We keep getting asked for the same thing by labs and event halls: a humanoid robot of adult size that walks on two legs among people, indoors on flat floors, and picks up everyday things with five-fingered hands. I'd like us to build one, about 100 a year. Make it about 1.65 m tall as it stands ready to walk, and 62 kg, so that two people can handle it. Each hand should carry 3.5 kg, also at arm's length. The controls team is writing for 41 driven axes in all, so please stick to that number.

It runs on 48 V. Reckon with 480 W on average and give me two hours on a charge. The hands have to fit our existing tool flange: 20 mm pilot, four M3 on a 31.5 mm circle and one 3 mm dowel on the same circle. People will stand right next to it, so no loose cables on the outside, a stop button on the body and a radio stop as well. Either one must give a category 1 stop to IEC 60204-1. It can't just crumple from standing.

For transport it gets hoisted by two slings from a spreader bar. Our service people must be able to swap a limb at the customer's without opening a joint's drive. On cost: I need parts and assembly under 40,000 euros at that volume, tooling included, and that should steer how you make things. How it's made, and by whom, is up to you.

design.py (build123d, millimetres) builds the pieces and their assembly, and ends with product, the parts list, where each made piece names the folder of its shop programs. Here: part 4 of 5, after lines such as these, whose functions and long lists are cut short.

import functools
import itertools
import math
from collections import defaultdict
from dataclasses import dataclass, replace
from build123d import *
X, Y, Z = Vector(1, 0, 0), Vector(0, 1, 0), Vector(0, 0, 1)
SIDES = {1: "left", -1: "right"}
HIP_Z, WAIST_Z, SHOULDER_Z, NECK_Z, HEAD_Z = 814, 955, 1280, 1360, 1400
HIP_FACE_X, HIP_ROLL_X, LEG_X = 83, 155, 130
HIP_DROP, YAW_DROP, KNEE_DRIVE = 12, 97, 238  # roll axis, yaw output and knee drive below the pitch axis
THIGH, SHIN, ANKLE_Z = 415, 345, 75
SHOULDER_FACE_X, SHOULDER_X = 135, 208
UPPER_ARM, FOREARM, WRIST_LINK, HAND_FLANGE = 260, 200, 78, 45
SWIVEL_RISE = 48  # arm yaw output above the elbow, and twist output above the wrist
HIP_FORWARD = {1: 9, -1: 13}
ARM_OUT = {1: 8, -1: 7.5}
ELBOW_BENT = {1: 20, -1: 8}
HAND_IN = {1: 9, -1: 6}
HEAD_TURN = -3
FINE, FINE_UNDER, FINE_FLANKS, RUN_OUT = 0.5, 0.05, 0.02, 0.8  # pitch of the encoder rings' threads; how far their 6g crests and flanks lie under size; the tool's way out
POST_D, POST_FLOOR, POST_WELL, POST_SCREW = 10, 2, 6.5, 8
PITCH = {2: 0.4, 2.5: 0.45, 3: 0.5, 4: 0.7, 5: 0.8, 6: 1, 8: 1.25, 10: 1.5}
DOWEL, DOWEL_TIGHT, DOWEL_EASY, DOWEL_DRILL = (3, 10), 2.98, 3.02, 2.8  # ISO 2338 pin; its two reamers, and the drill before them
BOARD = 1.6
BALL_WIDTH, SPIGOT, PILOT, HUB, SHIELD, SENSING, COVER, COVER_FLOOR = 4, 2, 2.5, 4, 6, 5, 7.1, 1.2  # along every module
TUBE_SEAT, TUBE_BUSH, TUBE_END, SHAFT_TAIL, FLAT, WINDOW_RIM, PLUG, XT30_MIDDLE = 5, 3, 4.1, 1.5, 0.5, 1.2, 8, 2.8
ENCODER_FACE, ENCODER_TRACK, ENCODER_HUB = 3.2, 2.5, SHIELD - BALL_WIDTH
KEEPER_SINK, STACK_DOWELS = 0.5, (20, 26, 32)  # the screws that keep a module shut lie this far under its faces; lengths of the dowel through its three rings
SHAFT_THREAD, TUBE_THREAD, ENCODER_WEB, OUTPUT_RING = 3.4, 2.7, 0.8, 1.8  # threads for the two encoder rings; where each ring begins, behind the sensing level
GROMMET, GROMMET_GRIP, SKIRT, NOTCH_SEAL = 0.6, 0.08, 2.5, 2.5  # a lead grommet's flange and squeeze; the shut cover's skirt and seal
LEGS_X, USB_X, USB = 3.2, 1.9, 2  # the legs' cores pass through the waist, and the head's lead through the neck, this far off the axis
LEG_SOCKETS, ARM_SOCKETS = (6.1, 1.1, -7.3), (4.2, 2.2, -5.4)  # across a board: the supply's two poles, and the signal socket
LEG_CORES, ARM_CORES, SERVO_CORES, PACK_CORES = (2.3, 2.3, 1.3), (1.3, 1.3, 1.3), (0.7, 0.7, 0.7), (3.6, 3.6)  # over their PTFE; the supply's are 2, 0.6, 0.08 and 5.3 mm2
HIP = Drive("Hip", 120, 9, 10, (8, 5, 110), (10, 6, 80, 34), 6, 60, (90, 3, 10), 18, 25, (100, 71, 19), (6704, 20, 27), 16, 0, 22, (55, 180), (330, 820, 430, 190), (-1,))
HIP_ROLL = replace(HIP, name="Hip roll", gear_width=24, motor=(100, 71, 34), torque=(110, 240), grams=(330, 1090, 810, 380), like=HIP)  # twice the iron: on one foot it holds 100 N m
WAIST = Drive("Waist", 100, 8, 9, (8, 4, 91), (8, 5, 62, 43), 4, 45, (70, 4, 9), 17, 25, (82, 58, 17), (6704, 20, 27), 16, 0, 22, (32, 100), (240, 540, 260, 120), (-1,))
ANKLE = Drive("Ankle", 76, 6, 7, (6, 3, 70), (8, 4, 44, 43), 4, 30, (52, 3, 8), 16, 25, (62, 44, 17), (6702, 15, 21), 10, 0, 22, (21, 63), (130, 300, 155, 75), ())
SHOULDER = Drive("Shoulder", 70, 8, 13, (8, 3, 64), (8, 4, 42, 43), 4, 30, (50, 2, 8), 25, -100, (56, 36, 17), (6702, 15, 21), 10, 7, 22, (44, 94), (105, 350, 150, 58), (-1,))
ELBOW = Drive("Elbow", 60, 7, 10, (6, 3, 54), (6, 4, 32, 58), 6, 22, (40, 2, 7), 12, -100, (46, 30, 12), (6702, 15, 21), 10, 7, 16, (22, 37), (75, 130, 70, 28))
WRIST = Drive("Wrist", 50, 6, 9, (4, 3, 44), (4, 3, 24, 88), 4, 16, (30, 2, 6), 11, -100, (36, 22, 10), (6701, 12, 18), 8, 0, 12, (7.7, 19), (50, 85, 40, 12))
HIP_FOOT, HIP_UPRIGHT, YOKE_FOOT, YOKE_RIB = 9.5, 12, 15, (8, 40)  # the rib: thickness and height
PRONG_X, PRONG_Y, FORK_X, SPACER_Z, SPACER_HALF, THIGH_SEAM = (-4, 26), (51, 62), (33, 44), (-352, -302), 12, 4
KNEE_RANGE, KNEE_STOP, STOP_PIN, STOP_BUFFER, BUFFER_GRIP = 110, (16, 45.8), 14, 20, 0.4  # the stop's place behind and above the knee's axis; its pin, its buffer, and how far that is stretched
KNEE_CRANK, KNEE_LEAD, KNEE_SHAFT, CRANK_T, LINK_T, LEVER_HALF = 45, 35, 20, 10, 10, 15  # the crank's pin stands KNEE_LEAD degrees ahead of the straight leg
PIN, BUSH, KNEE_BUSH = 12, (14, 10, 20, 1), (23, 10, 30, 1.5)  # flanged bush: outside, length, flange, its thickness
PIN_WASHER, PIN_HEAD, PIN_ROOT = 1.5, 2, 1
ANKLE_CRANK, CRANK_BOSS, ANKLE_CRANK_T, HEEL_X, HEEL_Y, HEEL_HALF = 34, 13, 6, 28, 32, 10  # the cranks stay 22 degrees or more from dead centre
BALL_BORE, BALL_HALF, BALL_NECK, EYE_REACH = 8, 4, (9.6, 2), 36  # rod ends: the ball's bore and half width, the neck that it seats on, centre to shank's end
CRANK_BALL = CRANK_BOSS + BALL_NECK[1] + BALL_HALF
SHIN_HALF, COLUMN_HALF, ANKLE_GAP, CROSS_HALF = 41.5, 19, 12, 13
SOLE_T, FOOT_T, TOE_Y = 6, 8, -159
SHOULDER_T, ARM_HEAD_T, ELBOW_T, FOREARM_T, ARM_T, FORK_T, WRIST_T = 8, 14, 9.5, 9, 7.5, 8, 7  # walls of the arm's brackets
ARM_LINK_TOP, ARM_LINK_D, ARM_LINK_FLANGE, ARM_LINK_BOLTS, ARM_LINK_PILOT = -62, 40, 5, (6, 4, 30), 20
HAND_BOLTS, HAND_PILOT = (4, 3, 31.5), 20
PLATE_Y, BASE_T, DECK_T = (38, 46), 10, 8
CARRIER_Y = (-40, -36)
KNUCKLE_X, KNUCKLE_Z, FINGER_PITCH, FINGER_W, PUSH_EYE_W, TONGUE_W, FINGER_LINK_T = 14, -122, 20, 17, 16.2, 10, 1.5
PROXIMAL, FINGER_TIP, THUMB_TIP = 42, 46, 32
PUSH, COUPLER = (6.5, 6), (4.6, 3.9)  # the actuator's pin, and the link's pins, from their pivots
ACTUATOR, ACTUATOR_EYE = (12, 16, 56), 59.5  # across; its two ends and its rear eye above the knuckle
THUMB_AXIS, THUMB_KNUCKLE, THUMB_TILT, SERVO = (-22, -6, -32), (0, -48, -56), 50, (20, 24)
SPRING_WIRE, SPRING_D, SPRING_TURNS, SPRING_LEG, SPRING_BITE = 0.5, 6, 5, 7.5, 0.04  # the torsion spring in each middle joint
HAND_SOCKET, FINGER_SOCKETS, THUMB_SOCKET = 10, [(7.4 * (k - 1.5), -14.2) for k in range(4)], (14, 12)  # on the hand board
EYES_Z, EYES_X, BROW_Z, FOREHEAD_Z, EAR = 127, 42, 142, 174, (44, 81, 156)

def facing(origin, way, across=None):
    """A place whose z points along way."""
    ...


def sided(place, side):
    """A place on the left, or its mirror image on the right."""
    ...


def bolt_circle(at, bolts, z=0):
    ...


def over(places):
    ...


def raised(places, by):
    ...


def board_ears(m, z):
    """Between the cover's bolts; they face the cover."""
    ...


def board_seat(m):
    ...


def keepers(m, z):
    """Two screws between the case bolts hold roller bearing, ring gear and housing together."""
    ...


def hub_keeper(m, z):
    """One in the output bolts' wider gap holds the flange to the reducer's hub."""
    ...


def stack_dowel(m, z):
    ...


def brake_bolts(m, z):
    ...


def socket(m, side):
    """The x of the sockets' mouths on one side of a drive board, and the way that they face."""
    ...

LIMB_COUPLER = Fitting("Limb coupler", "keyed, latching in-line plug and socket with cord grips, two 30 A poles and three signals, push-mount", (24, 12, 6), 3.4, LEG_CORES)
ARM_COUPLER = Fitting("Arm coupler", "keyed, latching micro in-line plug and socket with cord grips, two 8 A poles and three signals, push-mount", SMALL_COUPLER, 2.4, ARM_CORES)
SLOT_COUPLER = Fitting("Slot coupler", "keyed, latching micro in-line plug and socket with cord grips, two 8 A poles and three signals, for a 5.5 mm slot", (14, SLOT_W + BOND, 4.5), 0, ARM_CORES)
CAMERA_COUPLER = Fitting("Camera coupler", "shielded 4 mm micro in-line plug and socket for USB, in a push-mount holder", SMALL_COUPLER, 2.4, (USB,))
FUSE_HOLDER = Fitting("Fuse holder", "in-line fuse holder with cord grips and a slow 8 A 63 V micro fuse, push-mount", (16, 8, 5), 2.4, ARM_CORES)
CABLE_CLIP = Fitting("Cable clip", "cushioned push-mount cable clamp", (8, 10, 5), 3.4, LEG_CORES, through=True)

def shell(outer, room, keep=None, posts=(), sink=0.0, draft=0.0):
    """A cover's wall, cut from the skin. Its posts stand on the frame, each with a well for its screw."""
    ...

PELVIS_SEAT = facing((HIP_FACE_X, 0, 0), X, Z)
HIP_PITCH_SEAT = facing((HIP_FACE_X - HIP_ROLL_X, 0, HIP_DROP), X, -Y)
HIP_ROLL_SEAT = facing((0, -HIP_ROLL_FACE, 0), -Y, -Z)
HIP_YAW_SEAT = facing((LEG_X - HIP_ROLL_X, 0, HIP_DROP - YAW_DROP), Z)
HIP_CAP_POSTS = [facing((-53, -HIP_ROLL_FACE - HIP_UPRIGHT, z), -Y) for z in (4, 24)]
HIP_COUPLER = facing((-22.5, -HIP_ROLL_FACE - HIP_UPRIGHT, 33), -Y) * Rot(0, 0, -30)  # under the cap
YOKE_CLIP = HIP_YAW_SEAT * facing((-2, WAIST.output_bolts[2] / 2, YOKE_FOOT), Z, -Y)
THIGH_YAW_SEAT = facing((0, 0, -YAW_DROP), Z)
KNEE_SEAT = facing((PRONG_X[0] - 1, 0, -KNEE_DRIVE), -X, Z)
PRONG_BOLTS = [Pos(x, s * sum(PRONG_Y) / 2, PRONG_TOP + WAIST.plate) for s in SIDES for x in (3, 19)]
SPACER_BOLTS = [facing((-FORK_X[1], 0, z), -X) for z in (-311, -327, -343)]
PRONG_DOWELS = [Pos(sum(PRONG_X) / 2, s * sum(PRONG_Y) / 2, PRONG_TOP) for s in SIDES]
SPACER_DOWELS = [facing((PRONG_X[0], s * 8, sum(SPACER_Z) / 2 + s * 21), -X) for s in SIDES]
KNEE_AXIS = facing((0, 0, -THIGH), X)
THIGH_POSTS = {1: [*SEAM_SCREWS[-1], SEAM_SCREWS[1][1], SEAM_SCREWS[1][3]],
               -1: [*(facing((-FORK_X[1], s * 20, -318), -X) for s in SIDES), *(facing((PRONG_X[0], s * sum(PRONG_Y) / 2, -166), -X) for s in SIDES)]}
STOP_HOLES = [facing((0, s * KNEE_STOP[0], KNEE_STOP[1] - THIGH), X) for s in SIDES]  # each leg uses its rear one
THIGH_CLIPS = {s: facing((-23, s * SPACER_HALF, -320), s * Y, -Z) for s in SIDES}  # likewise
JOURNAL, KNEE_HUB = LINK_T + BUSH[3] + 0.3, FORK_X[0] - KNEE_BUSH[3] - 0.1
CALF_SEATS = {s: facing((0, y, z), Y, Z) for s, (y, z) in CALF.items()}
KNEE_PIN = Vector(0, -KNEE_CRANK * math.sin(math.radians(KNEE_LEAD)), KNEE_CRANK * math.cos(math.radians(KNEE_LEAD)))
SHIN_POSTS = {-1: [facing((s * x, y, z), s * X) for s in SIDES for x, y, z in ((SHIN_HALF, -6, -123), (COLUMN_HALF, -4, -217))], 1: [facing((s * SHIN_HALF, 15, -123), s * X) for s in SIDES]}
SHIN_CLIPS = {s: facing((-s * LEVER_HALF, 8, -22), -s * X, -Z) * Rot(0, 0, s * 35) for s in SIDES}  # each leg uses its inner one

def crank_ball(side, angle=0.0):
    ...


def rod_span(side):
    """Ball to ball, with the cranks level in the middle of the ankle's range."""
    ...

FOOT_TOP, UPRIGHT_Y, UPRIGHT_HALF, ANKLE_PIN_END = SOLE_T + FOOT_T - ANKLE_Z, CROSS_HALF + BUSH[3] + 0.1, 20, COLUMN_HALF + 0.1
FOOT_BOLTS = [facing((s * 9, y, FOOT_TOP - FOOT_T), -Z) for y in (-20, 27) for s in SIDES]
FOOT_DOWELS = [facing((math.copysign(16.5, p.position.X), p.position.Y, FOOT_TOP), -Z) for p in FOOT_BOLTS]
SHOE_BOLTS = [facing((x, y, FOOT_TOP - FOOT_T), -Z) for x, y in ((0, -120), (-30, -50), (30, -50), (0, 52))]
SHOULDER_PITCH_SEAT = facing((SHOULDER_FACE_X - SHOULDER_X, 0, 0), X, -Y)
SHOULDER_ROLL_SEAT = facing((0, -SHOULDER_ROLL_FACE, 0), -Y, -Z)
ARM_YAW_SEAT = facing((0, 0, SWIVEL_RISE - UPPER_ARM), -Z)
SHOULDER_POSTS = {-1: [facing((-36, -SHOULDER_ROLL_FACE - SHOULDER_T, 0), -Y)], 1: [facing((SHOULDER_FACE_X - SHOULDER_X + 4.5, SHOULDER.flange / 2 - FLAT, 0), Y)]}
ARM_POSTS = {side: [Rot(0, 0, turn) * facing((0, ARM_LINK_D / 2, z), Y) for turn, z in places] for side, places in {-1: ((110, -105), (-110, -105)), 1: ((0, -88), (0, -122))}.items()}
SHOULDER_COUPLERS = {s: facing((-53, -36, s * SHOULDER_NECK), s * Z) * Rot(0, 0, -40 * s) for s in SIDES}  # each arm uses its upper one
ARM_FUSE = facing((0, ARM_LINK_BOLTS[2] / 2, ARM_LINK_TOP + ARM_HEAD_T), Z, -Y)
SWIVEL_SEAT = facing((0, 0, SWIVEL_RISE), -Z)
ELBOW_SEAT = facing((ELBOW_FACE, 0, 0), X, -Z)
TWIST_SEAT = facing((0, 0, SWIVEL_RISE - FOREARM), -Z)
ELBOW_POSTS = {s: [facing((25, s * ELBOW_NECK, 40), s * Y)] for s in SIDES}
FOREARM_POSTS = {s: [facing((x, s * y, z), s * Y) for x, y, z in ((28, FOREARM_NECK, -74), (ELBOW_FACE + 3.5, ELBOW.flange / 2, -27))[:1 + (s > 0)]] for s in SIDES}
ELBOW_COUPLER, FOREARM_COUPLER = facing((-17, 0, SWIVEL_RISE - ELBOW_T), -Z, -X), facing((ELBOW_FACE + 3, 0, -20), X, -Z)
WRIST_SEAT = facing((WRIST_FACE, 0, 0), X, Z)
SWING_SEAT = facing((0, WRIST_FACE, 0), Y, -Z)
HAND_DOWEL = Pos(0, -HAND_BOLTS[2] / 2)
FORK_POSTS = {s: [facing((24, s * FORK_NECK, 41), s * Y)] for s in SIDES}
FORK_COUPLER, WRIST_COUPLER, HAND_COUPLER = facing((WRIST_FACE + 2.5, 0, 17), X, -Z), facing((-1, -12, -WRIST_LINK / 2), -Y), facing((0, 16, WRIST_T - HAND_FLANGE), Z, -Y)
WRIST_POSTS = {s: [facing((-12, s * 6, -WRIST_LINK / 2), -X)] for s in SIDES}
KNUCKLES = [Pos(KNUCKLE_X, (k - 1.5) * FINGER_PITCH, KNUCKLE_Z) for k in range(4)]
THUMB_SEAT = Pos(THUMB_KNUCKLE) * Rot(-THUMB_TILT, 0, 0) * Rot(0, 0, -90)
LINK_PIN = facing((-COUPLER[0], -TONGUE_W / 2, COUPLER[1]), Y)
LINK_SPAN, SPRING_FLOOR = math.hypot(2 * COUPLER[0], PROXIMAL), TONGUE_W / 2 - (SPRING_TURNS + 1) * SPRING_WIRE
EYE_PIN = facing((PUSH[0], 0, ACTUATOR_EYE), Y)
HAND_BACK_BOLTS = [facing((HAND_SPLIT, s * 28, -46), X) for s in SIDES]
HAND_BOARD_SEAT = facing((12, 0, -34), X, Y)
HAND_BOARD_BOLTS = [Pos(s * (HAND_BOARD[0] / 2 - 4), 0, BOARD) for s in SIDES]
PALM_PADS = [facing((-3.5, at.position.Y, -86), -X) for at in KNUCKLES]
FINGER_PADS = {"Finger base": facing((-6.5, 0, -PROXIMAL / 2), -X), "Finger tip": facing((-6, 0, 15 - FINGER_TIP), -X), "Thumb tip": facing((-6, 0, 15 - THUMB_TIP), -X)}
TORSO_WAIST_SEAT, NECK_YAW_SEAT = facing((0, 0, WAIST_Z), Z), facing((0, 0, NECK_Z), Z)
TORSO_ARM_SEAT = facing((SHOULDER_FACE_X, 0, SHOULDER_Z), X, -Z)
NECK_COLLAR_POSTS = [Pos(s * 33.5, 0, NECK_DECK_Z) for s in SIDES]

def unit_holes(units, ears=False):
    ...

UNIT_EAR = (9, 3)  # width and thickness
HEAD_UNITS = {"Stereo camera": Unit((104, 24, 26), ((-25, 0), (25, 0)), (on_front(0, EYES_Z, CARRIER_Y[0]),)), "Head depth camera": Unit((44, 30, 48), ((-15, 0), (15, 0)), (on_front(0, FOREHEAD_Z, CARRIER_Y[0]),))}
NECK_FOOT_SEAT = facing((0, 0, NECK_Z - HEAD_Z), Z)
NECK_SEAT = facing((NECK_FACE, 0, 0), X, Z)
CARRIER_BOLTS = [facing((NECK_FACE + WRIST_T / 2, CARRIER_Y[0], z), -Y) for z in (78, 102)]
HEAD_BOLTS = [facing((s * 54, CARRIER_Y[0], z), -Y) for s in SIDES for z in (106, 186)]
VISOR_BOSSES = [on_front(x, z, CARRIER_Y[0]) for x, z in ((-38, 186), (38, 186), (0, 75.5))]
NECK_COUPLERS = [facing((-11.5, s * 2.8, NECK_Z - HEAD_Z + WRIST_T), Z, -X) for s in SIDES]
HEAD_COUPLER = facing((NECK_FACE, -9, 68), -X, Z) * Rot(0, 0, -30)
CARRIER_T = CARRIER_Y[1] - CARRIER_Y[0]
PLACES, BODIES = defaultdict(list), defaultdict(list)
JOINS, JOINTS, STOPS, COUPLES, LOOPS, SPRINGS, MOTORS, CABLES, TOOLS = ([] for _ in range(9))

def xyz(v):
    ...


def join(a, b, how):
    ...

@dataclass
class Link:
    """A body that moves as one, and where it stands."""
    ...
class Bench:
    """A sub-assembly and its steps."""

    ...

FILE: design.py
class Module:
    """A joint module, built on its own bench. Its case lies at case_at on one link, and its output at out_at on the other."""

    def __init__(self, m, joint, case, case_at, out, out_at, axis_name=None, gain=1.0, speed=180, **more):
        self.m, self.case, self.out, self.bench = m, case.shifted(case_at), out.shifted(out_at), Bench(joint + " module")
        case, out, bench, size, ball = self.case, self.out, self.bench, m.name, m.ball[0]
        kin, longer = (m.like or m).name, Pos(0, 0, m.back - (m.like or m).back)
        driven = next(j for j in JOINTS if j["name"] == joint)
        sense = round(Vector(driven["axis"]).dot(Vector(case.way(Z)))) * (1 if driven["on"] == case.name else -1)
        rotor = case.hinge(joint + " rotor", joint + " rotor", (0, 0, m.wall), Z * sense).shifted(Pos(0, 0, -m.wall))
        ring_name, output_name, input_name = GEAR_PARTS[m.ratio > 0]

        shell = bench.put(case, f"{size} housing")
        dowel = bench.put(case, f"Dowel pin {m.dowel}", stack_dowel(m, m.front - DOWEL[1] / 2))
        outer, inner = case.own(f"Bearing {ball} outer", Pos(0, 0, m.wall)), rotor.own(f"Bearing {ball} inner", Pos(0, 0, m.wall))
        bench.step(outer + inner, case.way(-Z), 60)
        shaft = bench.put(rotor, f"{size} rotor shaft", way=-Z)
        bush = bench.put(rotor, f"Tube bush {m.tube}", Pos(0, 0, m.sensing), -Z)
        stator, magnets = case.own(f"{size} stator"), rotor.own(f"{size} rotor")
        bench.step(stator + magnets, case.way(-Z), 60)
        floating, inner = case.own(f"Bearing {ball} outer", Pos(0, 0, m.shield - BALL_WIDTH)), rotor.own(f"Bearing {ball} inner", Pos(0, 0, m.shield - BALL_WIDTH)) + inner
        bench.step(floating + inner[:1], case.way(-Z), 60)
        bench.put(case, f"Wave washer {m.ball[2]}", Pos(0, 0, m.shield - BALL_WIDTH - 0.5), -Z)
        plate = bench.put(case, f"{kin} bearing plate", longer, -Z)
        if m.brake:
            bench.step(case.own(f"{size} brake") + rotor.own(f"{size} brake hub") + rotor.own(f"{size} brake disc"), case.way(-Z), 60)
            bench.bolt(case, brake_bolts(m, m.sensing), 2, m.brake)
        bench.put(rotor, f"Motor encoder ring {m.shaft}", Pos(0, 0, m.sensing), -Z)
        bench.put(case, f"{kin} O-ring", Pos(0, 0, m.front + 0.4))
        ring, hub, pinion = case.own(f"{size} {ring_name}"), out.own(f"{size} {output_name}"), rotor.own(f"{size} {input_name}")
        bench.step(ring + hub + pinion, case.way(Z), 60)
        race = out.own(f"{kin} roller bearing inner")
        bench.step(case.own(f"{kin} roller bearing outer") + race, case.way(Z), 60)
        sunk, output = m.keeper + KEEPER_SINK, Bench(joint + " output")
        bench.bolt(case, keepers(m, m.mount - sunk), m.keeper, m.mount - sunk - m.front)
        flange, tube = output.put(out, f"{kin} output flange"), output.put(out, f"{size} cable tube", way=-Z)
        bench.take(output, out, Z, 120)
        bench.bolt(out, hub_keeper(m, -sunk), m.keeper, -sunk - m.hub)
        bench.put(out, f"Output encoder ring {m.tube}", Pos(0, 0, m.sensing), -Z)
        board = bench.put(case, f"{kin} drive board", board_seat(m), -Z)
        bench.bolt(case, board_ears(m, m.board - BOARD), 2, BOARD)
        if m.inward:
            join(bench.put(case, f"{kin} lead grommet", longer, -Z), board, "press")
        if m is HIP_ROLL:
            cover = Bench(joint + " cover")
            lid = cover.put(case, "Hip roll rear cover")
            join(cover.put(case, "Notch seal"), lid, "glue")
            bench.take(cover, case, -Z)
        else:
            bench.put(case, f"{size} rear cover", way=-Z)
        for a, b, how in ((stator, shell, "glue"), (outer + plate + dowel, shell, "press"), (magnets, shaft, "glue"), (inner + bush + pinion, shaft, "press"), (race, flange, "press"), (flange, tube, "glue")):
            join(a, b, how)
        winding = 4 if m.tube > 10 else 2
        cable(winding, *((case, (0, (m.motor[0] - winding) / 2 - WINDOW_RIM - 0.2, z)) for z in (m.shield + 1, m.board)))
        if m.brake:
            cable(2, (case, (6, 5 - m.board_d / 2, m.sensing)), (case, (0, 5 - m.board_d / 2, m.sensing - 2)))
        COUPLES.append({"follows": joint + " rotor", "drive": joint, "ratio": m.ratio, "between": pinion + hub, "unit": True})
        MOTORS.append({"joint": axis_name or joint, "by": stator + magnets, "rated": round(m.torque[0] * gain, 1), "peak": round(m.torque[1] * gain), "speed": speed, "brake": bool(m.brake), **more})

    def by_front(self, bench, hood=0.0):
        """The case goes into its link from behind; the bolts pass through bearing and ring gear into the housing."""
        m = self.m
        self.bench.bolt(self.case, over(bolt_circle(Pos(), m.cover_bolts, m.back - hood)), 3, COVER + hood, kind="Button screw")
        bench.take(self.bench, self.case, -Z)
        under = m.mount + m.plate - m.case_bolts[1]
        bench.bolt(self.case, bolt_circle(Pos(), m.case_bolts, under), m.case_bolts[1], under - m.front)

    def by_back(self, bench, wall):
        m = self.m
        self.bench.bolt(self.case, bolt_circle(Pos(), m.case_bolts, m.mount), m.case_bolts[1], m.mount - m.front)
        bench.take(self.bench, self.case, Z)
        bench.bolt(self.case, over(bolt_circle(Pos(), m.cover_bolts, m.back - wall)), 3, COVER + wall)

    def drive(self, bench, wall, sunk=False):
        """Bolts the next link to the output, through the flange and into the reducer's steel hub."""
        m = self.m
        under = wall - sunk * m.output_bolts[1]
        bench.bolt(self.out, bolt_circle(Pos(), m.output_bolts, under), m.output_bolts[1], under - m.hub, bite=1)

    def lead(self, x, height, way, lanes=None):
        """A point of a lead, above the board; its cores lie side by side."""
        return self.case, (x, 0, self.m.board - BOARD - height), way, [y * Y for y in lanes or side_by_side(self.m.cores)]

    def mouth(self, side, length=0):
        """Where a lead leaves the sockets on one side of the board."""
        x, way = socket(self.m, side)
        height = XT30_MIDDLE if self.m.ratio > 0 or way == side else 1.2
        return self.lead(x + way * length, height, way * X, [-y for y in self.m.sockets])

    def bore(self):
        """From the socket that faces inward, through the grommet in the board's hole, and out through the hollow shaft."""
        m = self.m
        x, height, slope, lanes, middle, depth = m.crossing
        plug = [self.mouth(-1, PLUG)] if m.ratio > 0 else [self.lead(-PLUG, XT30_MIDDLE, X, (-3.6, -0.2, 4))] * m.heavy
        return [self.mouth(-1), *plug, self.lead(x, height, Z + slope * X, lanes), self.lead(middle, -depth, Z), (self.out, (middle, 0, m.hub + TUBE_SEAT), Z)]

    def tail(self):
        """In through the middle of the rear cover, to the other socket."""
        return [self.lead(-0.7, 10, Z), *backward([self.mouth(1)])]

    def rim(self, side):
        """Out through a notch of the cover. In the small sizes the lead comes from the far socket, and crosses over the near one."""
        if self.m.heavy:
            return [self.mouth(side), self.mouth(side, PLUG)]
        return [self.mouth(-side), self.lead(side * 5, 4.4, side * X), self.lead(side * (self.m.d / 2 - 3), 3.6, side * X)]


GEAR_PARTS = {True: ("ring gear", "planet carrier", "sun gear"), False: ("circular spline", "flexspline", "wave generator")}


def threads(places, m, depth, male=False, pitch=None):
    return [{"male": male, "d": m, "pitch": pitch or PITCH[m], "from": xyz(p.position), "to": xyz((p * Pos(0, 0, -depth)).position)} for p in places]


def made(material, finish, *names, **more):
    return {name: {"folder": name.lower().replace(" ", "_"), "material": material, "finish": finish, **more} for name in names}


def bought(what, grams, finish="steel", material="steel", **more):
    return {"bought": what, "finish": finish, "material": material, "grams": round(grams, 1), **more}


def module_pieces(m):
    # Motors, reducers, crossed roller bearings and brakes are bought to the module's sizes; their teeth, rollers and windings are left out
    size, kin, (number, bore, outside), (roller, gear, stator, rotor) = m.name, (m.like or m).name, m.ball, m.grams
    (ring, output, pinion), hub = GEAR_PARTS[m.ratio > 0], m.hub - m.gear + HUB
    kind = "hollow Wolfrom planetary" if m.ratio > 0 else "cup strain wave" if m is SHOULDER else "flat strain wave"
    reducer = f"{kind} reducer {m.d} x {m.gear_width}, {abs(m.ratio)}:1, {m.torque[0]} N m mean, {m.torque[1]} N m repeated peak"
    motor = f"frameless brushless motor {m.motor[0]} x {m.motor[2]}, 48 V, {m.torque[1] / abs(m.ratio) / (0.88 if m.ratio > 0 else 0.7):.2g} N m peak, with thermistor"
    rollers = f"crossed roller bearing {m.journal} x {m.d} x {m.bearing[2]} with lip seals"
    balls = f"ball bearing {number}-2RS, {bore} x {outside} x {BALL_WIDTH}"
    brake = f"spring-applied brake {m.motor[0] + 1} x {m.brake}, 48 V 3 W, {m.torque[1] / 100:.1f} N m, with floating disc and square hub"
    return {
        **made("aluminium 6061-T6", BLACK, f"{size} housing", f"{size} rear cover"),
        **made("aluminium 6061-T6", "aluminium", f"{kin} bearing plate"),
        **made("aluminium 6061-T6", CLEAR_ANODISED, f"{size} cable tube"),
        **made("aluminium 7075-T6", "aluminium", f"{kin} output flange"),
        **made("alloy steel 42CrMo4", "steel", f"{size} rotor shaft"),
        **made("FR4", "green plastic", f"{kin} drive board"),
        f"{size} stator": bought(motor, stator, "copper"),
        f"{size} rotor": bought(motor, rotor),
        f"{size} {ring}": bought(reducer, 0.5 * gear, "blackened steel"),
        f"{size} {output}": bought(reducer, (0.47 if m.ratio > 0 else 0.3) * gear, threads=threads(bolt_circle(Pos(), m.output_bolts, m.hub), m.output_bolts[1], hub) + threads(hub_keeper(m, m.hub), m.keeper, hub)),
        f"{size} {pinion}": bought(reducer, (0.028 if m.ratio > 0 else 0.2) * gear),
        f"{kin} roller bearing outer": bought(rollers, 0.8 * roller, "blackened steel"),
        f"{kin} roller bearing inner": bought(rollers, 0.2 * roller),
        f"{kin} O-ring": {"bought": f"ORING {m.gear_bore + 2}x1"},
        f"Bearing {number} outer": bought(balls, outside / 8),
        f"Bearing {number} inner": bought(balls, bore / 9),
        f"Wave washer {outside}": bought(f"wave spring washer for a {outside} mm seat, 1.2 free", 0.3, material="spring steel"),
        f"Tube bush {m.tube}": bought(f"polymer sleeve bush {m.tube} x {m.tube + 2} x {TUBE_BUSH}", m.tube / 70, "yellow plastic", "POM"),
        f"Motor encoder ring {m.shaft}": bought(f"magnetic encoder ring {m.shaft} x {m.track + 2 * ENCODER_TRACK:g}, 14 poles, on a threaded steel cup with a locking patch", m.shaft / 2,
                                                threads=threads([Pos(0, 0, ENCODER_HUB - FINE)], m.shaft, ENCODER_HUB - FINE + ENCODER_WEB, pitch=FINE)),
        f"Output encoder ring {m.tube}": bought(f"magnetic encoder ring {m.tube} x {m.shaft + 5}, 2 poles, on a threaded hub with a locking patch", m.shaft / 8, "dark grey plastic",
                                                threads=threads([Pos(0, 0, -OUTPUT_RING)], m.tube, TUBE_END - OUTPUT_RING, pitch=FINE)),
        f"Dowel pin {m.dowel}": {"bought": f"ISO2338 {DOWEL[0]}x{m.dowel}"},
        **({f"{kin} lead grommet": bought(f"strain-relief grommet for a {m.tube - 1} mm hole, moulded onto its cores", m.tube / 40, "black rubber", "rubber")} if m.inward else {}),
        **({f"{size} brake": bought(brake, m.d - 5), f"{size} brake disc": bought(brake, 5), f"{size} brake hub": bought(brake, 5)} if m.brake else {}),
    }


def screw_pieces():
    # Cap screws are class 12.9 and button screws 10.9; in metal they have a locking patch, which is left out
    return {name: {"bought": f"{standard} {name.split()[-1]}"} for name in PLACES for kind, standard in (("Cap screw", "ISO4762"), ("Button screw", "ISO7380")) if name.startswith(kind)}


BLACK, CLEAR_ANODISED, SILVER = "black anodised aluminium", "anodised aluminium", "#c9ccd6 paint"


def screw_on(bench, link, piece, way, posts, at=None):
    """A cover and the screws in its posts."""
    bench.put(link, piece, at, way, 150)
    bench.bolt(link, raised(posts, POST_FLOOR), 3, POST_FLOOR, bite=2, kind="Button screw")


def inserts(bench, link, host, places):
    join(bench.put(link, "Insert", places, Plane(places[0]).z_dir, 40), host, "press")


def dowels(bench, link, host, places):
    """Half of each stands out of its host."""
    join(bench.put(link, "Dowel pin", raised(places, -DOWEL[1] / 2), Plane(places[0]).z_dir, 30), host, "press")


def keep_on(bench, pin, washer="Pin washer", bite=1.5):
    """A washer and a screw on a pin's end."""
    bench.put(pin, washer, travel=40)
    bench.bolt(pin, [Pos(0, 0, PIN_WASHER)], 4, PIN_WASHER, bite, "Button screw")


def mount_units(bench, link, units, wall):
    for name, unit in units.items():
        bench.put(link, name, list(unit.places), Plane(unit.places[0]).z_dir)
    bench.bolt(link, over(raised(unit_holes(units), -wall)), 3, wall)
    bench.bolt(link, raised(unit_holes(units, ears=True), UNIT_EAR[1]), 3, UNIT_EAR[1])


def course(points):
    """Points are (link, place) or (link, place, direction)."""
    spots = [Vector(link.point(p)) for link, p, *_ in points]
    return spots, [Vector(link.way(way[0])) if way else (spots[min(k + 1, len(spots) - 1)] - spots[max(k - 1, 0)]).normalized() for k, (link, _, *way) in enumerate(points)]


def cable(d, *points, colour="black", beside=None):
    spots, ways = course(points)
    spots = [spot + shift for spot, shift in zip(spots, beside)] if beside else spots
    CABLES.append({"d": d, "finish": colour + " rubber", "through": [[point[0].name, xyz(spot), xyz(way)] for point, spot, way in zip(points, spots, ways)]})


def side_by_side(cores):
    return [sum(cores[:k]) + (d - sum(cores)) / 2 for k, d in enumerate(cores)]


def loom(cores, *points):
    """Loose cores: black, red, and the signals' twisted triple. A fourth entry in a point says where each lies beside it; between such points they twist evenly."""
    _, ways = course(points)
    beside = {k: [Vector(link.way(v)) * v.length if v.length else v for v in more[1]] for k, (link, _, *more) in enumerate(points) if len(more) > 1}
    flat = {k: (lanes[1] - lanes[0]).normalized() for k, lanes in beside.items()}
    for first, last in itertools.pairwise(flat):
        carried = [flat[first]]
        for before, way in itertools.pairwise(ways[first:last + 1]):
            carried.append(carried[-1] - (before + way) * carried[-1].dot(way) / (1 + before.dot(way)))
        twist = math.atan2(carried[-1].cross(flat[last]).dot(ways[last]), carried[-1].dot(flat[last])) / (last - first)
        for k, v in enumerate(carried[1:-1], 1):
            beside[first + k] = [(v * math.cos(k * twist) + ways[first + k].cross(v) * math.sin(k * twist)) * lane for lane in side_by_side(cores)]
    for core, (d, colour) in enumerate(zip(cores, ("black", "red", "grey"))):
        cable(d, *points, colour=colour, beside=[beside[k][core] for k in range(len(points))])


def pair(d, beside, *points):
    """A red and a black lead, side by side."""
    for s, colour in ((1, "red"), (-1, "black")):
        cable(d, *points, colour=colour, beside=[Vector(points[0][0].way(beside)) * s * d / 2] * len(points))


def backward(points):
    return [(link, p, -Vector(way), *lanes) for link, p, way, *lanes in reversed(points)]


def via(link, *places, side=1):
    return [(link, (side * x, y, z)) for x, y, z in places]


def build_foot(foot, cross):
    bench, floor = Bench(foot.name), Pos(0, 0, -ANKLE_Z)
    ankle = Bench(cross.name)
    spider = ankle.put(cross, "Ankle cross", facing((0, 0, 0), Y))
    for s, piece in ((-1, "Front upright"), (1, "Heel upright")):
        join(ankle.put(cross, "Flanged bush", facing(s * (ANKLE_GAP - BUSH[3] - 0.1) * X, -s * X), s * X), spider, "press")
        bushed = Bench(f"{foot.name} {piece.lower()}")
        upright = bushed.put(foot, piece)
        join(bushed.put(foot, "Flanged bush", facing(s * UPRIGHT_Y * Y, s * Y), -s * Y), upright, "press")
        dowels(bushed, foot, upright, FOOT_DOWELS[s + 1:s + 3])
        ankle.take(bushed, foot, s * Y)
    plate = bench.put(foot, "Foot plate")
    bench.take(ankle, foot)
    bench.bolt(foot, raised(FOOT_BOLTS, -5), 5, FOOT_T - 5)
    upper = Bench(foot.name + " shoe")
    inserts(upper, foot, upper.put(foot, "Shoe", floor), raised(SHOE_BOLTS, -FOOT_T))
    bench.take(upper, foot)
    bench.bolt(foot, raised(SHOE_BOLTS, -3), 3, FOOT_T - 3)
    join(bench.put(foot, "Heel sleeve", facing(HEEL_Y * Y, X), X), upright, "press")
    sole = bench.put(foot, "Sole", floor, -Z)
    join(plate + bench.put(foot, "Toe cap", floor, -Y), sole, "glue")
    return bench


def lever_seat(side):
    return facing(KNEE_PIN - side * LEVER_HALF * X, -side * X)


def build_shin(side, shin, lean):
    """The shin with its two ankle drives, their rods, and the foot; and the way of the cores that feed it."""
    name, bench = SIDES[side], Bench(shin.name)
    cross = shin.hinge(f"{name} ankle pitch", f"{name} ankle cross", (0, 0, -SHIN), -X, (-50, 60), lean)
    foot = cross.hinge(f"{name} ankle roll", f"{name} foot", (0, 0, 0), Y, (-12, 12))
    frame = bench.put(shin, "Shin frame")
    join(bench.put(shin, "Knee shaft", facing((0, 0, 0), X), X), frame, "press")
    join(bench.put(shin, "Lever pin", lever_seat(side), side * X), frame, "press")
    clip = CABLE_CLIP.fit(bench, shin, frame, SHIN_CLIPS[side])
    bench.take(build_foot(foot, cross), shin, -Z)
    join(bench.put(shin, "Ankle pin", facing((0, 0, -SHIN), X), X), frame, "press")
    keep_on(bench, shin.shifted(facing((-ANKLE_PIN_END, 0, -SHIN), -X)))
    modules = []
    for s, which, axis, other, lever, speed in ((1, "upper", "pitch", "roll", HEEL_Y, 400), (-1, "lower", "roll", "pitch", HEEL_X, 336)):
        heel, span = (s * HEEL_X, HEEL_Y, 0), rod_span(s)
        low, high = 0, 60  # the crank's angle at which the rod reaches the heel
        for _ in range(40):
            angle = (low + high) / 2
            low, high = (angle, high) if math.dist(shin.point(crank_ball(s, s * angle)), foot.point(heel)) > span else (low, angle)
        crank = shin.hinge(f"{name} {which} crank", f"{name} {which} crank", CALF_SEATS[s].position, s * Y, angle=angle)
        module = Module(ANKLE, crank.name, shin, CALF_SEATS[s] * Rot(0, 0, -60 * s * side), crank, facing((0, 0, 0), Y, s * X), f"{name} ankle {axis}", 2 * lever / ANKLE_CRANK, speed, **{"with": f"{name} ankle {other}"})
        module.by_front(bench)
        bench.put(module.out, "Ankle crank")
        module.drive(bench, ANKLE_CRANK_T, sunk=True)
        modules.append((module, which, heel, span))
    for module, which, heel, span in modules:
        top = Vector(module.out.point((ANKLE_CRANK, 0, CRANK_BALL)))
        along = (Vector(foot.point(heel)) - top).normalized()
        rod, set_rod = Link(f"{name} {which} rod", facing(top, along, along.cross(X))), Bench(f"{name} {which} rod")
        JOINTS.append({"name": rod.name, "type": "ball", "on": module.out.name, "moves": rod.name, "at": xyz(top), "axis": xyz(along)})
        LOOPS.append({"type": "ball", "between": [rod.name, foot.name], "at": foot.point(heel), "axis": xyz(X)})
        set_rod.put(rod, "Long ankle rod" if which == "upper" else "Short ankle rod")
        ends = ((Pos(), module.out, Pos(ANKLE_CRANK, 0, CRANK_BALL)), (facing(span * Z, -Z, Y), foot, facing(heel, X * heel[0])))
        for end, link, ball in ends:
            set_rod.put(rod, "Lock nut", end * Pos(0, 0, EYE_REACH), -Plane(end).z_dir, 40)
            set_rod.step(rod.own("Rod end", end) + link.own("Rod ball", ball), rod.way(-Plane(end).z_dir), 40)
        bench.take(set_rod, shin, Y)
        keep_on(bench, module.out.shifted(Pos(ANKLE_CRANK, 0, CRANK_BALL + BALL_HALF)), "Ball washer", 1)
    bench.put(foot, "Heel axle", facing(HEEL_Y * Y, X), X)
    keep_on(bench, foot.shifted(facing((-HEEL_X - BALL_HALF, HEEL_Y, 0), -X)), "Ball washer", 1)
    upper, lower = (module for module, *_ in modules)
    loom(LEG_CORES, *upper.rim(-1), *via(shin, (40, -32, -118), (40, -36, -129), side=side), *backward(lower.rim(1)))
    return bench, [*clip, *via(shin, (-21, 1, -31), (-32, -10, -38), (-38.5, -19, -47), side=side), *backward(upper.rim(1))]


def build_leg(side, pelvis, cheek_bench, robot_steps):
    name, title = SIDES[side], SIDES[side].title()
    hip = pelvis.hinge(f"{name} hip pitch", f"{name} hip", (side * HIP_FACE_X, 0, 0), -X, (-40, 120), HIP_FORWARD[side]).shifted(Pos(side * (HIP_ROLL_X - HIP_FACE_X), 0, -HIP_DROP))
    yoke = hip.hinge(f"{name} hip roll", f"{name} hip yoke", (0, 0, 0), -side * Y, (-25, 55))  # 25 inward is the yoke's limit; with the leg straight down, the controller stops it at 11, short of the pelvis
    thigh = yoke.hinge(f"{name} hip yaw", f"{name} thigh", sided(HIP_YAW_SEAT, side).position, side * Z, (-50, 60)).shifted(Pos(0, 0, YAW_DROP))
    lean = math.degrees(math.acos((HIP_Z - ANKLE_Z - THIGH * math.cos(math.radians(HIP_FORWARD[side]))) / SHIN))
    bent = HIP_FORWARD[side] + lean
    shin = thigh.hinge(f"{name} knee", f"{name} shin", (0, 0, -THIGH), X, (0, KNEE_RANGE), bent)
    crank = thigh.hinge(f"{name} knee crank", f"{name} knee crank", sided(KNEE_SEAT, side).position, X, angle=bent)
    link = crank.hinge(f"{name} knee link", f"{name} knee link", KNEE_PIN - side * CRANK_T * X, X, angle=-bent).shifted(facing((0, 0, 0), -side * X, -Z))
    LOOPS.append({"between": [link.name, shin.name], "at": shin.point(KNEE_PIN - side * (LEVER_HALF + 6) * X), "axis": xyz(X)})
    frame = thigh.shifted(Rot(0, 0, 90 - 90 * side))

    pitch = Module(HIP, f"{name} hip pitch", pelvis, sided(PELVIS_SEAT, side) * Rot(0, 0, -45), hip, sided(HIP_PITCH_SEAT, side), speed=336)
    roll = Module(HIP_ROLL, f"{name} hip roll", yoke, HIP_ROLL_SEAT, hip, HIP_ROLL_SEAT, speed=336)
    yaw = Module(WAIST, f"{name} hip yaw", frame, THIGH_YAW_SEAT, yoke, sided(HIP_YAW_SEAT, side), speed=336)
    knee = Module(HIP, crank.name, frame, KNEE_SEAT, crank, facing((0, 0, 0), -side * X, KNEE_PIN), f"{name} knee", speed=336)
    pitch.by_front(cheek_bench)

    leg = Bench(f"{name} leg")
    outer = leg.put(frame, "Thigh frame")
    join(leg.put(frame, "Knee bush", KNEE_AXIS * Pos(0, 0, FORK_X[0]), -X), outer, "press")
    for places in (SPACER_DOWELS, PRONG_DOWELS):
        dowels(leg, frame, outer, places)
    knee.by_front(leg)
    leg.put(knee.out, "Knee crank")
    knee.drive(leg, CRANK_T, sunk=True)
    lower_leg, calf = build_shin(side, shin, lean)
    leg.take(lower_leg, frame, -X)
    stop, behind = Bench(f"{name} knee stop"), STOP_HOLES[side < 0]
    stop_pin, buffer = stop.put(frame, "Knee stop pin", behind), stop.put(frame, "Knee buffer", behind, -X)
    leg.take(stop, frame, -X)
    join(buffer + outer, stop_pin, "press")
    STOPS.append({"joint": f"{name} knee", "at": round(KNEE_RANGE - bent, 1), "between": BODIES[shin.name][:1] + buffer})
    bushed, eyes = Bench(link.name), [Pos(x, 0, BUSH[3] + 0.1) for x in (0, THIGH - KNEE_DRIVE)]
    bar = bushed.put(link, "Knee link", eyes[0])
    join(bushed.put(link, "Flanged bush", eyes, -Z), bar, "press")
    leg.take(bushed, link)
    for pin in (knee.out.shifted(Pos(KNEE_CRANK, 0, CRANK_T)), shin.shifted(lever_seat(side))):
        keep_on(leg, pin.shifted(Pos(0, 0, JOURNAL)))
    bushed = Bench(f"{name} thigh cheek")
    inner = bushed.put(frame, "Thigh cheek")
    join(bushed.put(frame, "Knee bush", sided(KNEE_AXIS, -1) * Pos(0, 0, FORK_X[0]), X), inner, "press")
    thigh_clip = CABLE_CLIP.fit(bushed, frame, inner, THIGH_CLIPS[side])
    leg.take(bushed, frame, -X)
    leg.bolt(frame, raised(SPACER_BOLTS, -6), 6, FORK_X[1] + PRONG_X[0] - 6)
    for s in SIDES:
        cap = facing(s * (FORK_X[1] + 0.2) * X, s * X)
        leg.put(shin, "Knee cap", cap, s * X)
        leg.bolt(shin, raised([cap], 3), 6, 3, kind="Button screw")
    top = Bench(f"{name} thigh top")
    top.put(frame, "Thigh top")
    yaw.by_front(top)
    leg.take(top, frame)
    leg.bolt(frame, raised(PRONG_BOLTS, -5), 5, WAIST.plate - 5)
    carrier = leg.put(yoke, f"{title} hip yoke")
    yaw.drive(leg, YOKE_FOOT)
    yoke_clip = CABLE_CLIP.fit(leg, yoke, carrier, sided(YOKE_CLIP, side))
    roll.by_front(leg)
    screw_on(leg, shin, "Shin shell", -Y, SHIN_POSTS[-1])
    screw_on(leg, shin, "Calf shell", Y, SHIN_POSTS[1])
    for s, half in ((1, "outer"), (-1, "inner")):
        screw_on(leg, thigh, f"{title} {half} thigh shell", s * side * X, [sided(p, side) for p in THIGH_POSTS[s]])

    bracket = robot_steps.put(hip, f"{title} hip bracket", way=side * X)
    pitch.drive(robot_steps, HIP_FOOT, sunk=True)
    robot_steps.take(leg, hip, Y, 200)
    roll.drive(robot_steps, HIP_UPRIGHT, sunk=True)
    into, out_of = LIMB_COUPLER.fit(robot_steps, hip, bracket, sided(HIP_COUPLER, side))
    screw_on(robot_steps, hip, f"{title} hip cap", -Y, [sided(p, side) for p in HIP_CAP_POSTS])

    loom(LEG_CORES, *pitch.bore(), *via(hip, (-66, -4, 26), (-56, -20, 44), (-53, -50, 45), (-45, -63, 44), side=side), into)
    loom(LEG_CORES, out_of, *via(hip, (-3, -64, 16), (0, -56, 4), side=side), *backward(roll.bore()))
    loom(LEG_CORES, roll.mouth(1), roll.mouth(1, PLUG + NOTCH_SEAL), *via(yoke, (-6, 49, -72), (-16, 49, -72), (-25, 43, -68), side=side), *yoke_clip, *via(yoke, (-26, 12, -69), (-25, 2, -79), side=side), *backward(yaw.bore()))
    loom(LEG_CORES, *yaw.rim(1), *via(frame, (61, -3, -167), (68, -3, -171)), *backward(knee.rim(1)))
    loom(LEG_CORES, *knee.bore(), *via(thigh, (-20, 8, -250), (-23, 14, -290), side=side), *thigh_clip,
         *via(thigh, (-23, 15, -346), (-23, 9, -357), (-23, -2, -366), (-23, -6, -378), (-23, 1, -389), (-22, 15, -395), (-20, 21, -406), (-18.5, 19, -418), side=side), *calf)  # with a bow of slack for the straight knee
    return pitch


def build_finger(bench, base, name, tip, limit, speed):
    """base has its origin on the knuckle. The actuator pushes the first segment, and a crossed link curls the tip."""
    first = base.hinge(name, name, (0, 0, 0), Y, (0, limit))
    second = first.hinge(f"{name} tip", f"{name} tip", (0, 0, -PROXIMAL), Y)
    cylinder = base.hinge(f"{name} actuator", f"{name} actuator", EYE_PIN.position, Y).shifted(Pos(-EYE_PIN.position))
    rod = Link(f"{name} rod", base.at)
    JOINTS.append({"name": rod.name, "type": "slide", "on": cylinder.name, "moves": rod.name, "at": base.point((PUSH[0], 0, ACTUATOR[1])), "axis": base.way(-Z), "range": [0, 2 * PUSH[1] + 0.5]})
    LOOPS.append({"between": [first.name, rod.name], "at": base.point((PUSH[0], 0, PUSH[1])), "axis": base.way(Y)})
    LOOPS.append({"between": [f"{name} link", second.name], "at": second.point((COUPLER[0], 0, COUPLER[1])), "axis": base.way(Y)})
    case, plunger = cylinder.own("Finger actuator", Pos(PUSH[0], 0)), rod.own("Finger actuator rod", Pos(PUSH[0], 0))
    bench.step(case + plunger, base.way(X), 40)
    MOTORS.append({"joint": name, "by": case + plunger, "rated": 0.5, "peak": 0.8, "speed": speed, "brake": False})
    segment = bench.put(first, "Finger base", way=X / 4 - Z)
    sprung = Bench(second.name)
    end, spring = sprung.put(second, tip), sprung.put(second, "Finger spring", way=Y, travel=20)
    bench.take(sprung, second, -Z)
    SPRINGS.append({"copy": spring[0], "from": [first.name, second.point((SPRING_D / 2, TONGUE_W / 2 + SPRING_WIRE, SPRING_LEG))], "to": [second.name, second.point((SPRING_D / 2, SPRING_FLOOR + SPRING_WIRE, -SPRING_LEG))]})
    free_side = Y if base.way(Y)[1] > 0 else -Y
    for link, (x, z), d, length, seat in ((rod, PUSH, 2, 16, plunger), (second, COUPLER, 2, TONGUE_W, end), (first, (0, -PROXIMAL), 2.5, 16, segment)):
        join(bench.put(link, f"Dowel {d}x{length}", facing((x, -length / 2, z), Y), free_side, 30), seat, "press")
    for link, piece, host in ((first, "Finger base", segment), (second, tip, end)):
        join(bench.put(link, "Grip pad", FINGER_PADS[piece], -X, 20), host, "glue")


def hang_link(bench, base, name):
    link = base.hinge(f"{name} link", f"{name} link", (-COUPLER[0], 0, COUPLER[1]), Y)
    bench.put(link, "Finger link", facing((0, -FINGER_LINK_T / 2, 0), Y, (2 * COUPLER[0], 0, -PROXIMAL)), -X, 40)


def build_hand(side, hand):
    name, title, bench = SIDES[side], SIDES[side].title(), Bench(hand.name)
    back = hand.shifted(Rot(0, 0, 90 - 90 * side))
    palm = bench.put(hand, f"{title} palm")
    join(bench.put(back, "Grip pad", PALM_PADS, -X, 20), palm, "glue")
    inserts(bench, hand, palm, bolt_circle(Pos(), HAND_BOLTS))
    inserts(bench, back, palm, HAND_BACK_BOLTS + [HAND_BOARD_SEAT * p for p in raised(HAND_BOARD_BOLTS, -BOARD)])
    board = back.shifted(HAND_BOARD_SEAT)
    bench.put(board, "Hand board")
    bench.bolt(board, HAND_BOARD_BOLTS, 3, BOARD, bite=1.4, kind="Button screw")
    fingers = [(back.shifted(at), f"{name} {finger}") for at, finger in zip(KNUCKLES[::side], ("index", "middle", "ring", "little"))]
    for base, finger in fingers:
        hang_link(bench, base, finger)
    for k in (1, 2, 0, 3):
        join(bench.put(back, f"Dowel 2x{TONGUE_W}", KNUCKLES[k] * LINK_PIN, Y if k > 1 else -Y), palm, "press")
    for base, finger in fingers:
        build_finger(bench, base, finger, "Finger tip", 85, 150)
    join(bench.put(back, "Hinge pin", [Pos(KNUCKLE_X, -38, KNUCKLE_Z) * at for at in (facing((0, 0, 0), Y), EYE_PIN)], Y), palm, "press")

    thumb = hand.hinge(f"{name} thumb swing", f"{name} thumb base", sided(Pos(THUMB_AXIS), side).position, -side * Z, (0, 90))
    base, thumb_bench = thumb.shifted(THUMB_SEAT), Bench(f"{name} thumb")
    carrier = thumb_bench.put(thumb, "Thumb base")
    hang_link(thumb_bench, base, f"{name} thumb")
    join(thumb_bench.put(base, f"Dowel 2x{TONGUE_W}", LINK_PIN, Y, 30), carrier, "press")
    build_finger(thumb_bench, base, f"{name} thumb", "Thumb tip", 60, 100)
    join(thumb_bench.put(base, "Dowel 2.5x16", [Pos(0, -8, 0) * at for at in (facing((0, 0, 0), Y), EYE_PIN)], Y, 30), carrier, "press")
    servo, shaft = Link(hand.name, thumb.at).own("Thumb servo"), thumb.own("Thumb servo shaft")
    bench.step(servo + shaft, hand.way(-Z), 100)
    bench.take(thumb_bench, hand, -Z, 30)
    join(servo, palm, "glue")
    join(carrier, shaft, "glue")
    MOTORS.append({"joint": f"{name} thumb swing", "by": servo + shaft, "rated": 0.5, "peak": 1.5, "speed": 100, "brake": False})
    bench.put(hand, f"{title} hand back", way=side * X)
    bench.bolt(back, raised(HAND_BACK_BOLTS, 3), 3, 3, kind="Button screw")

    row, pins = [y * Y for y in side_by_side(SERVO_CORES)], BOARD + 4.3
    for at, (x, y), (_, finger) in zip(KNUCKLES[::side], FINGER_SOCKETS[::side], fingers):
        end = Link(f"{finger} actuator", back.at), (25.2, at.position.Y, KNUCKLE_Z + ACTUATOR[2]), -Z, row
        loom(SERVO_CORES, (board, (x, y, pins), Z, [-X, 0 * X, X]), *via(back, (24, x + (at.position.Y - x) / 5, -53), (25.2, x + 0.85 * (at.position.Y - x), -58)), end)
    front, rear = ((hand, (side * (HAND_BOARD_SEAT.position.X + BOARD - pins), s * THUMB_SOCKET[0], HAND_BOARD_SEAT.position.Z + THUMB_SOCKET[1]), -side * X, row) for s in (-1, 1))
    loom(SERVO_CORES, rear, *via(hand, (0, 10, -22), (-7, 5, -22), side=side), (hand, (-side * 14, 0, -22), (-side * 7, -5, 0), row))
    slack = via(hand, (1, -17, -23), (-12, -19, -32), (-19, -21, -33), (-26, -19, -33), (-34, -18, -35), (-34, -25, -41), side=side)  # a loop for the thumb's swing
    loom(SERVO_CORES, front, *slack, (Link(f"{name} thumb actuator", base.at), (PUSH[0] + ACTUATOR[0] / 2, 0, ACTUATOR[2] - 2), -X, row))
    return bench, board

def build_arm(side, torso, plate_bench, robot_steps):
    name = SIDES[side]
    shoulder = torso.hinge(f"{name} shoulder pitch", f"{name} shoulder", (side * SHOULDER_FACE_X, 0, SHOULDER_Z), -X, (-90, 180)).shifted(Pos(side * (SHOULDER_X - SHOULDER_FACE_X), 0, 0))
    upper = shoulder.hinge(f"{name} shoulder roll", f"{name} upper arm", (0, 0, 0), -side * Y, (-30, 100), ARM_OUT[side])
    elbow = upper.hinge(f"{name} arm yaw", f"{name} elbow link", ARM_YAW_SEAT.position, side * Z, (-150, 150)).shifted(Pos(0, 0, -SWIVEL_RISE))
    forearm = elbow.hinge(f"{name} elbow", f"{name} forearm", (0, 0, 0), -X, (0, 140), ELBOW_BENT[side])
    fork = forearm.hinge(f"{name} forearm twist", f"{name} wrist fork", TWIST_SEAT.position, side * Z, (-150, 150)).shifted(Pos(0, 0, -SWIVEL_RISE))
    wrist = fork.hinge(f"{name} wrist pitch", f"{name} wrist", (0, 0, 0), -X, (-80, 80))
    hand = wrist.hinge(f"{name} wrist swing", f"{name} hand", (0, 0, -WRIST_LINK), side * Y, (-60, 60), HAND_IN[side])
    capped, shoulder = shoulder, shoulder.shifted(Rot(0, 90 - 90 * side, 0))
    flange = hand.shifted(Pos(0, 0, -HAND_FLANGE))

    pitch = Module(SHOULDER, f"{name} shoulder pitch", torso, sided(TORSO_ARM_SEAT, side), shoulder, SHOULDER_PITCH_SEAT)
    roll = Module(SHOULDER, f"{name} shoulder roll", upper, SHOULDER_ROLL_SEAT, shoulder, SHOULDER_ROLL_SEAT)
    yaw = Module(ELBOW, f"{name} arm yaw", upper, ARM_YAW_SEAT, elbow, SWIVEL_SEAT)
    bend = Module(ELBOW, f"{name} elbow", elbow, ELBOW_SEAT, forearm, ELBOW_SEAT)
    twist = Module(WRIST, f"{name} forearm twist", forearm, TWIST_SEAT, fork, SWIVEL_SEAT, speed=220)
    nod = Module(WRIST, f"{name} wrist pitch", wrist, WRIST_SEAT, fork, WRIST_SEAT, speed=220)
    swing = Module(WRIST, f"{name} wrist swing", wrist, Pos(0, 0, -WRIST_LINK) * SWING_SEAT, hand, SWING_SEAT, speed=220)
    pitch.by_front(plate_bench)

    arm = Bench(f"{name} arm")
    arm.put(upper, "Arm link")
    yaw.by_back(arm, ARM_LINK_FLANGE)
    top = arm.put(upper, "Arm head")
    arm.bolt(upper, bolt_circle(Rot(0, 0, 90), ARM_LINK_BOLTS, ARM_LINK_TOP + ARM_HEAD_T), 4, ARM_HEAD_T)
    fuse = FUSE_HOLDER.fit(arm, upper, top, ARM_FUSE)
    roll.by_front(arm)
    angle = arm.put(elbow, "Elbow bracket", way=-Z)
    yaw.drive(arm, ELBOW_T)
    at_elbow = ARM_COUPLER.fit(arm, elbow, angle, ELBOW_COUPLER)
    bend.by_front(arm)
    lower = Bench(forearm.name)
    spar = lower.put(forearm, "Forearm bracket")
    twist.by_back(lower, ARM_T)
    prong = lower.put(fork, "Wrist fork", way=-Z)
    twist.drive(lower, FORK_T)
    arm.take(lower, forearm, X)
    bend.drive(arm, FOREARM_T, sunk=True)
    at_forearm = SLOT_COUPLER.fit(arm, forearm, spar, FOREARM_COUPLER)
    joint = Bench(wrist.name)
    rings = joint.put(wrist, "Wrist frame")
    nod.by_front(joint)
    swing.by_front(joint)
    at_wrist = ARM_COUPLER.fit(joint, wrist, rings, WRIST_COUPLER)
    for s, half in ((-1, "Front"), (1, "Rear")):
        screw_on(joint, wrist, f"{half} wrist shell", s * Y, WRIST_POSTS[s])
    arm.take(joint, wrist, -X)
    nod.drive(arm, FORK_T, sunk=True)
    at_fork = SLOT_COUPLER.fit(arm, fork, prong, FORK_COUPLER)
    gripper, hand_board = build_hand(side, flange)
    bracket = gripper.put(hand, "Hand bracket")
    join(gripper.put(flange, "Dowel pin", raised([HAND_DOWEL], WRIST_T - DOWEL[1]), travel=30), bracket, "press")
    gripper.bolt(flange, bolt_circle(Pos(), HAND_BOLTS, WRIST_T), 3, WRIST_T, bite=1.3)
    at_hand = ARM_COUPLER.fit(gripper, hand, bracket, HAND_COUPLER)
    arm.take(gripper, hand, Y)
    swing.drive(arm, WRIST_T, sunk=True)
    TOOLS.append({"on": bracket[0], "at": flange.point((0, 0, -70)), "payload_kg": 3.5})
    for s, half in ((-1, "Front"), (1, "Rear")):
        for link, piece, posts in ((upper, "arm", ARM_POSTS), (elbow, "elbow", ELBOW_POSTS), (forearm, "forearm", FOREARM_POSTS), (fork, "fork", FORK_POSTS)):
            screw_on(arm, link, f"{half} {piece} shell", s * Y, posts[s])

    hanger = robot_steps.put(shoulder, "Shoulder bracket", way=X)
    pitch.drive(robot_steps, SHOULDER_T)
    robot_steps.take(arm, shoulder, Y, 250)
    roll.drive(robot_steps, SHOULDER_T, sunk=True)
    at_shoulder = LIMB_COUPLER.fit(robot_steps, shoulder, hanger, SHOULDER_COUPLERS[side])
    for s, half in ((-1, "front"), (1, "rear")):
        screw_on(robot_steps, capped, f"{name.title()} {half} shoulder cap", s * Y, [sided(p, side) for p in SHOULDER_POSTS[s]])

    above = lambda *places: via(shoulder, *((x, y, side * z) for x, y, z in places))
    loom(LEG_CORES, *pitch.bore(), *above((-62, -2, 4), (-58, -7, 13), (-61.5, -16, 21)), at_shoulder[0])
    loom(LEG_CORES, at_shoulder[1], *above((-29, -52.5, 20), (-17, -55.5, 12), (-5, -52, 3)), *backward(roll.bore()))
    inlet, in_slot = (hand_board, (0, HAND_SOCKET, -1.2), -Y, [x * X for x in ARM_SOCKETS]), (hand, (0, 35, -12), -Z, [x * X for x in side_by_side(ARM_CORES)])
    for before, (into, out_of), after in (([*roll.rim(1), *via(upper, (0, 41, -43))], fuse, [*via(upper, (0, 1, -52), (0, 0, -80), (8, 0, -115)), *yaw.tail()]),
                                          ([*yaw.bore(), *via(elbow, (-1.5, 0, 41))], at_elbow, [*via(elbow, (-30.5, 0, 33.5)), *backward(bend.rim(-1))]),
                                          ([*bend.bore(), *via(forearm, (37.5, 0, -3))], at_forearm, [*via(forearm, (34.5, 0, -42), (27, 0, -52), (8, 0, -70)), *twist.tail()]),
                                          ([*twist.bore(), *via(fork, (3, 0, 39), (13, 0, 33.5), (29, 0, 32.2))], at_fork, [*via(fork, (33, 0, 2.5)), *backward(nod.bore())]),
                                          ([*nod.rim(-1), *via(wrist, (-24, -6, -30), (-17, -14, -36))], at_wrist, [*via(wrist, (11.5, -19, -41), (7, -24.5, -45), (1, -26, -50)), *backward(swing.rim(-1))]),
                                          ([*swing.bore(), *via(hand, (0, 32.8, -2.2)), in_slot, *via(hand, (0, 33.5, -29), (0, 28, -33.2))], at_hand, [*via(flange, (1, -1, -4), (7, 0, -13), side=side), inlet])):
        loom(ARM_CORES, *before, into)
        loom(ARM_CORES, out_of, *after)
    return pitch


def build_head(torso, deck_bench, robot_steps):
    neck = torso.hinge("neck yaw", "neck", (0, 0, NECK_Z), Z, (-90, 90), HEAD_TURN).shifted(Pos(0, 0, HEAD_Z - NECK_Z))
    head = neck.hinge("neck pitch", "head", (0, 0, 0), X, (-40, 40))
    yaw = Module(WRIST, "neck yaw", torso, NECK_YAW_SEAT, neck, NECK_FOOT_SEAT)
    nod = Module(WRIST, "neck pitch", neck, NECK_SEAT, head, NECK_SEAT)
    yaw.by_back(deck_bench, DECK_T)
    screw_on(robot_steps, torso, "Neck collar", Z, NECK_COLLAR_POSTS)
    column = robot_steps.put(neck, "Neck column")
    yaw.drive(robot_steps, WRIST_T)
    supply, lower = (fitting.fit(robot_steps, neck, column, place) for fitting, place in zip((ARM_COUPLER, CAMERA_COUPLER), NECK_COUPLERS))
    nod.bench.put(nod.case, "Neck hood", way=-Z)
    nod.by_front(robot_steps, POST_FLOOR)
    bracket = robot_steps.put(head, "Head bracket", way=X)
    nod.drive(robot_steps, WRIST_T, sunk=True)
    upper = CAMERA_COUPLER.fit(robot_steps, head, bracket, HEAD_COUPLER)

    cameras, skull = Bench("cameras"), Bench("head")
    carrier = cameras.put(head, "Camera carrier")
    mount_units(cameras, head, HEAD_UNITS, CARRIER_T)
    join(cameras.put(head, "Microphone", [facing((s * 38, CARRIER_Y[1], 170), Y) for s in SIDES], Y), carrier, "glue")
    helmet = skull.put(head, "Head shell")
    inserts(skull, head, helmet, raised(HEAD_BOLTS, -CARRIER_T))
    skull.take(cameras, head, -Y)
    skull.bolt(head, HEAD_BOLTS, 3, CARRIER_T, bite=1.3)
    robot_steps.take(skull, head, Z, 150)
    robot_steps.bolt(head, CARRIER_BOLTS, 3, CARRIER_T)
    face = Bench("visor")
    inserts(face, head, face.put(head, "Visor"), over(VISOR_BOSSES))
    robot_steps.take(face, head, -Y, 150)
    robot_steps.put(head, "Cap screw M3x10", over(raised(VISOR_BOSSES, -CARRIER_T)), Y, 150)

    loom(ARM_CORES, *yaw.bore(), *via(neck, (0.3, 2, -35.5)), supply[0])
    loom(ARM_CORES, supply[1], *backward(nod.rim(-1)))
    through = lambda module: [(module.case, (USB_X, 0, WRIST.back + 2), Z), (module.out, (USB_X, 0, WRIST.hub + TUBE_SEAT), Z)]
    cable(USB, (torso, (10, -PLATE_Y[1], 1262), Y), *via(torso, (6, -16, 1268)), *through(yaw), *via(neck, (1.5, -1.5, -36)), lower[0])
    cable(USB, lower[1], *via(neck, (-28, -1.5, -28), (-33, 0, -18), (-33, 0, -4)), *through(nod), *via(head, (38, 0, 4), (40.5, 0, 14), (38, 0, 32), (33, -2, 52)), upper[0])
    cable(USB, upper[1], *via(head, (22, -22, 86), (0, -46, 100)), (head, (0, -54, EYES_Z - 12), Z))
    cable(2, (head, (0, -54, EYES_Z + 12)), (head, (0, -54, FOREHEAD_Z - 15)))
    for s in SIDES:
        pair(1, X, (head, (s * 30, -50, EYES_Z + 12), Z), (head, (s * 33, -40, 149)), (head, (s * 38, -33, 163), Z))
    return yaw
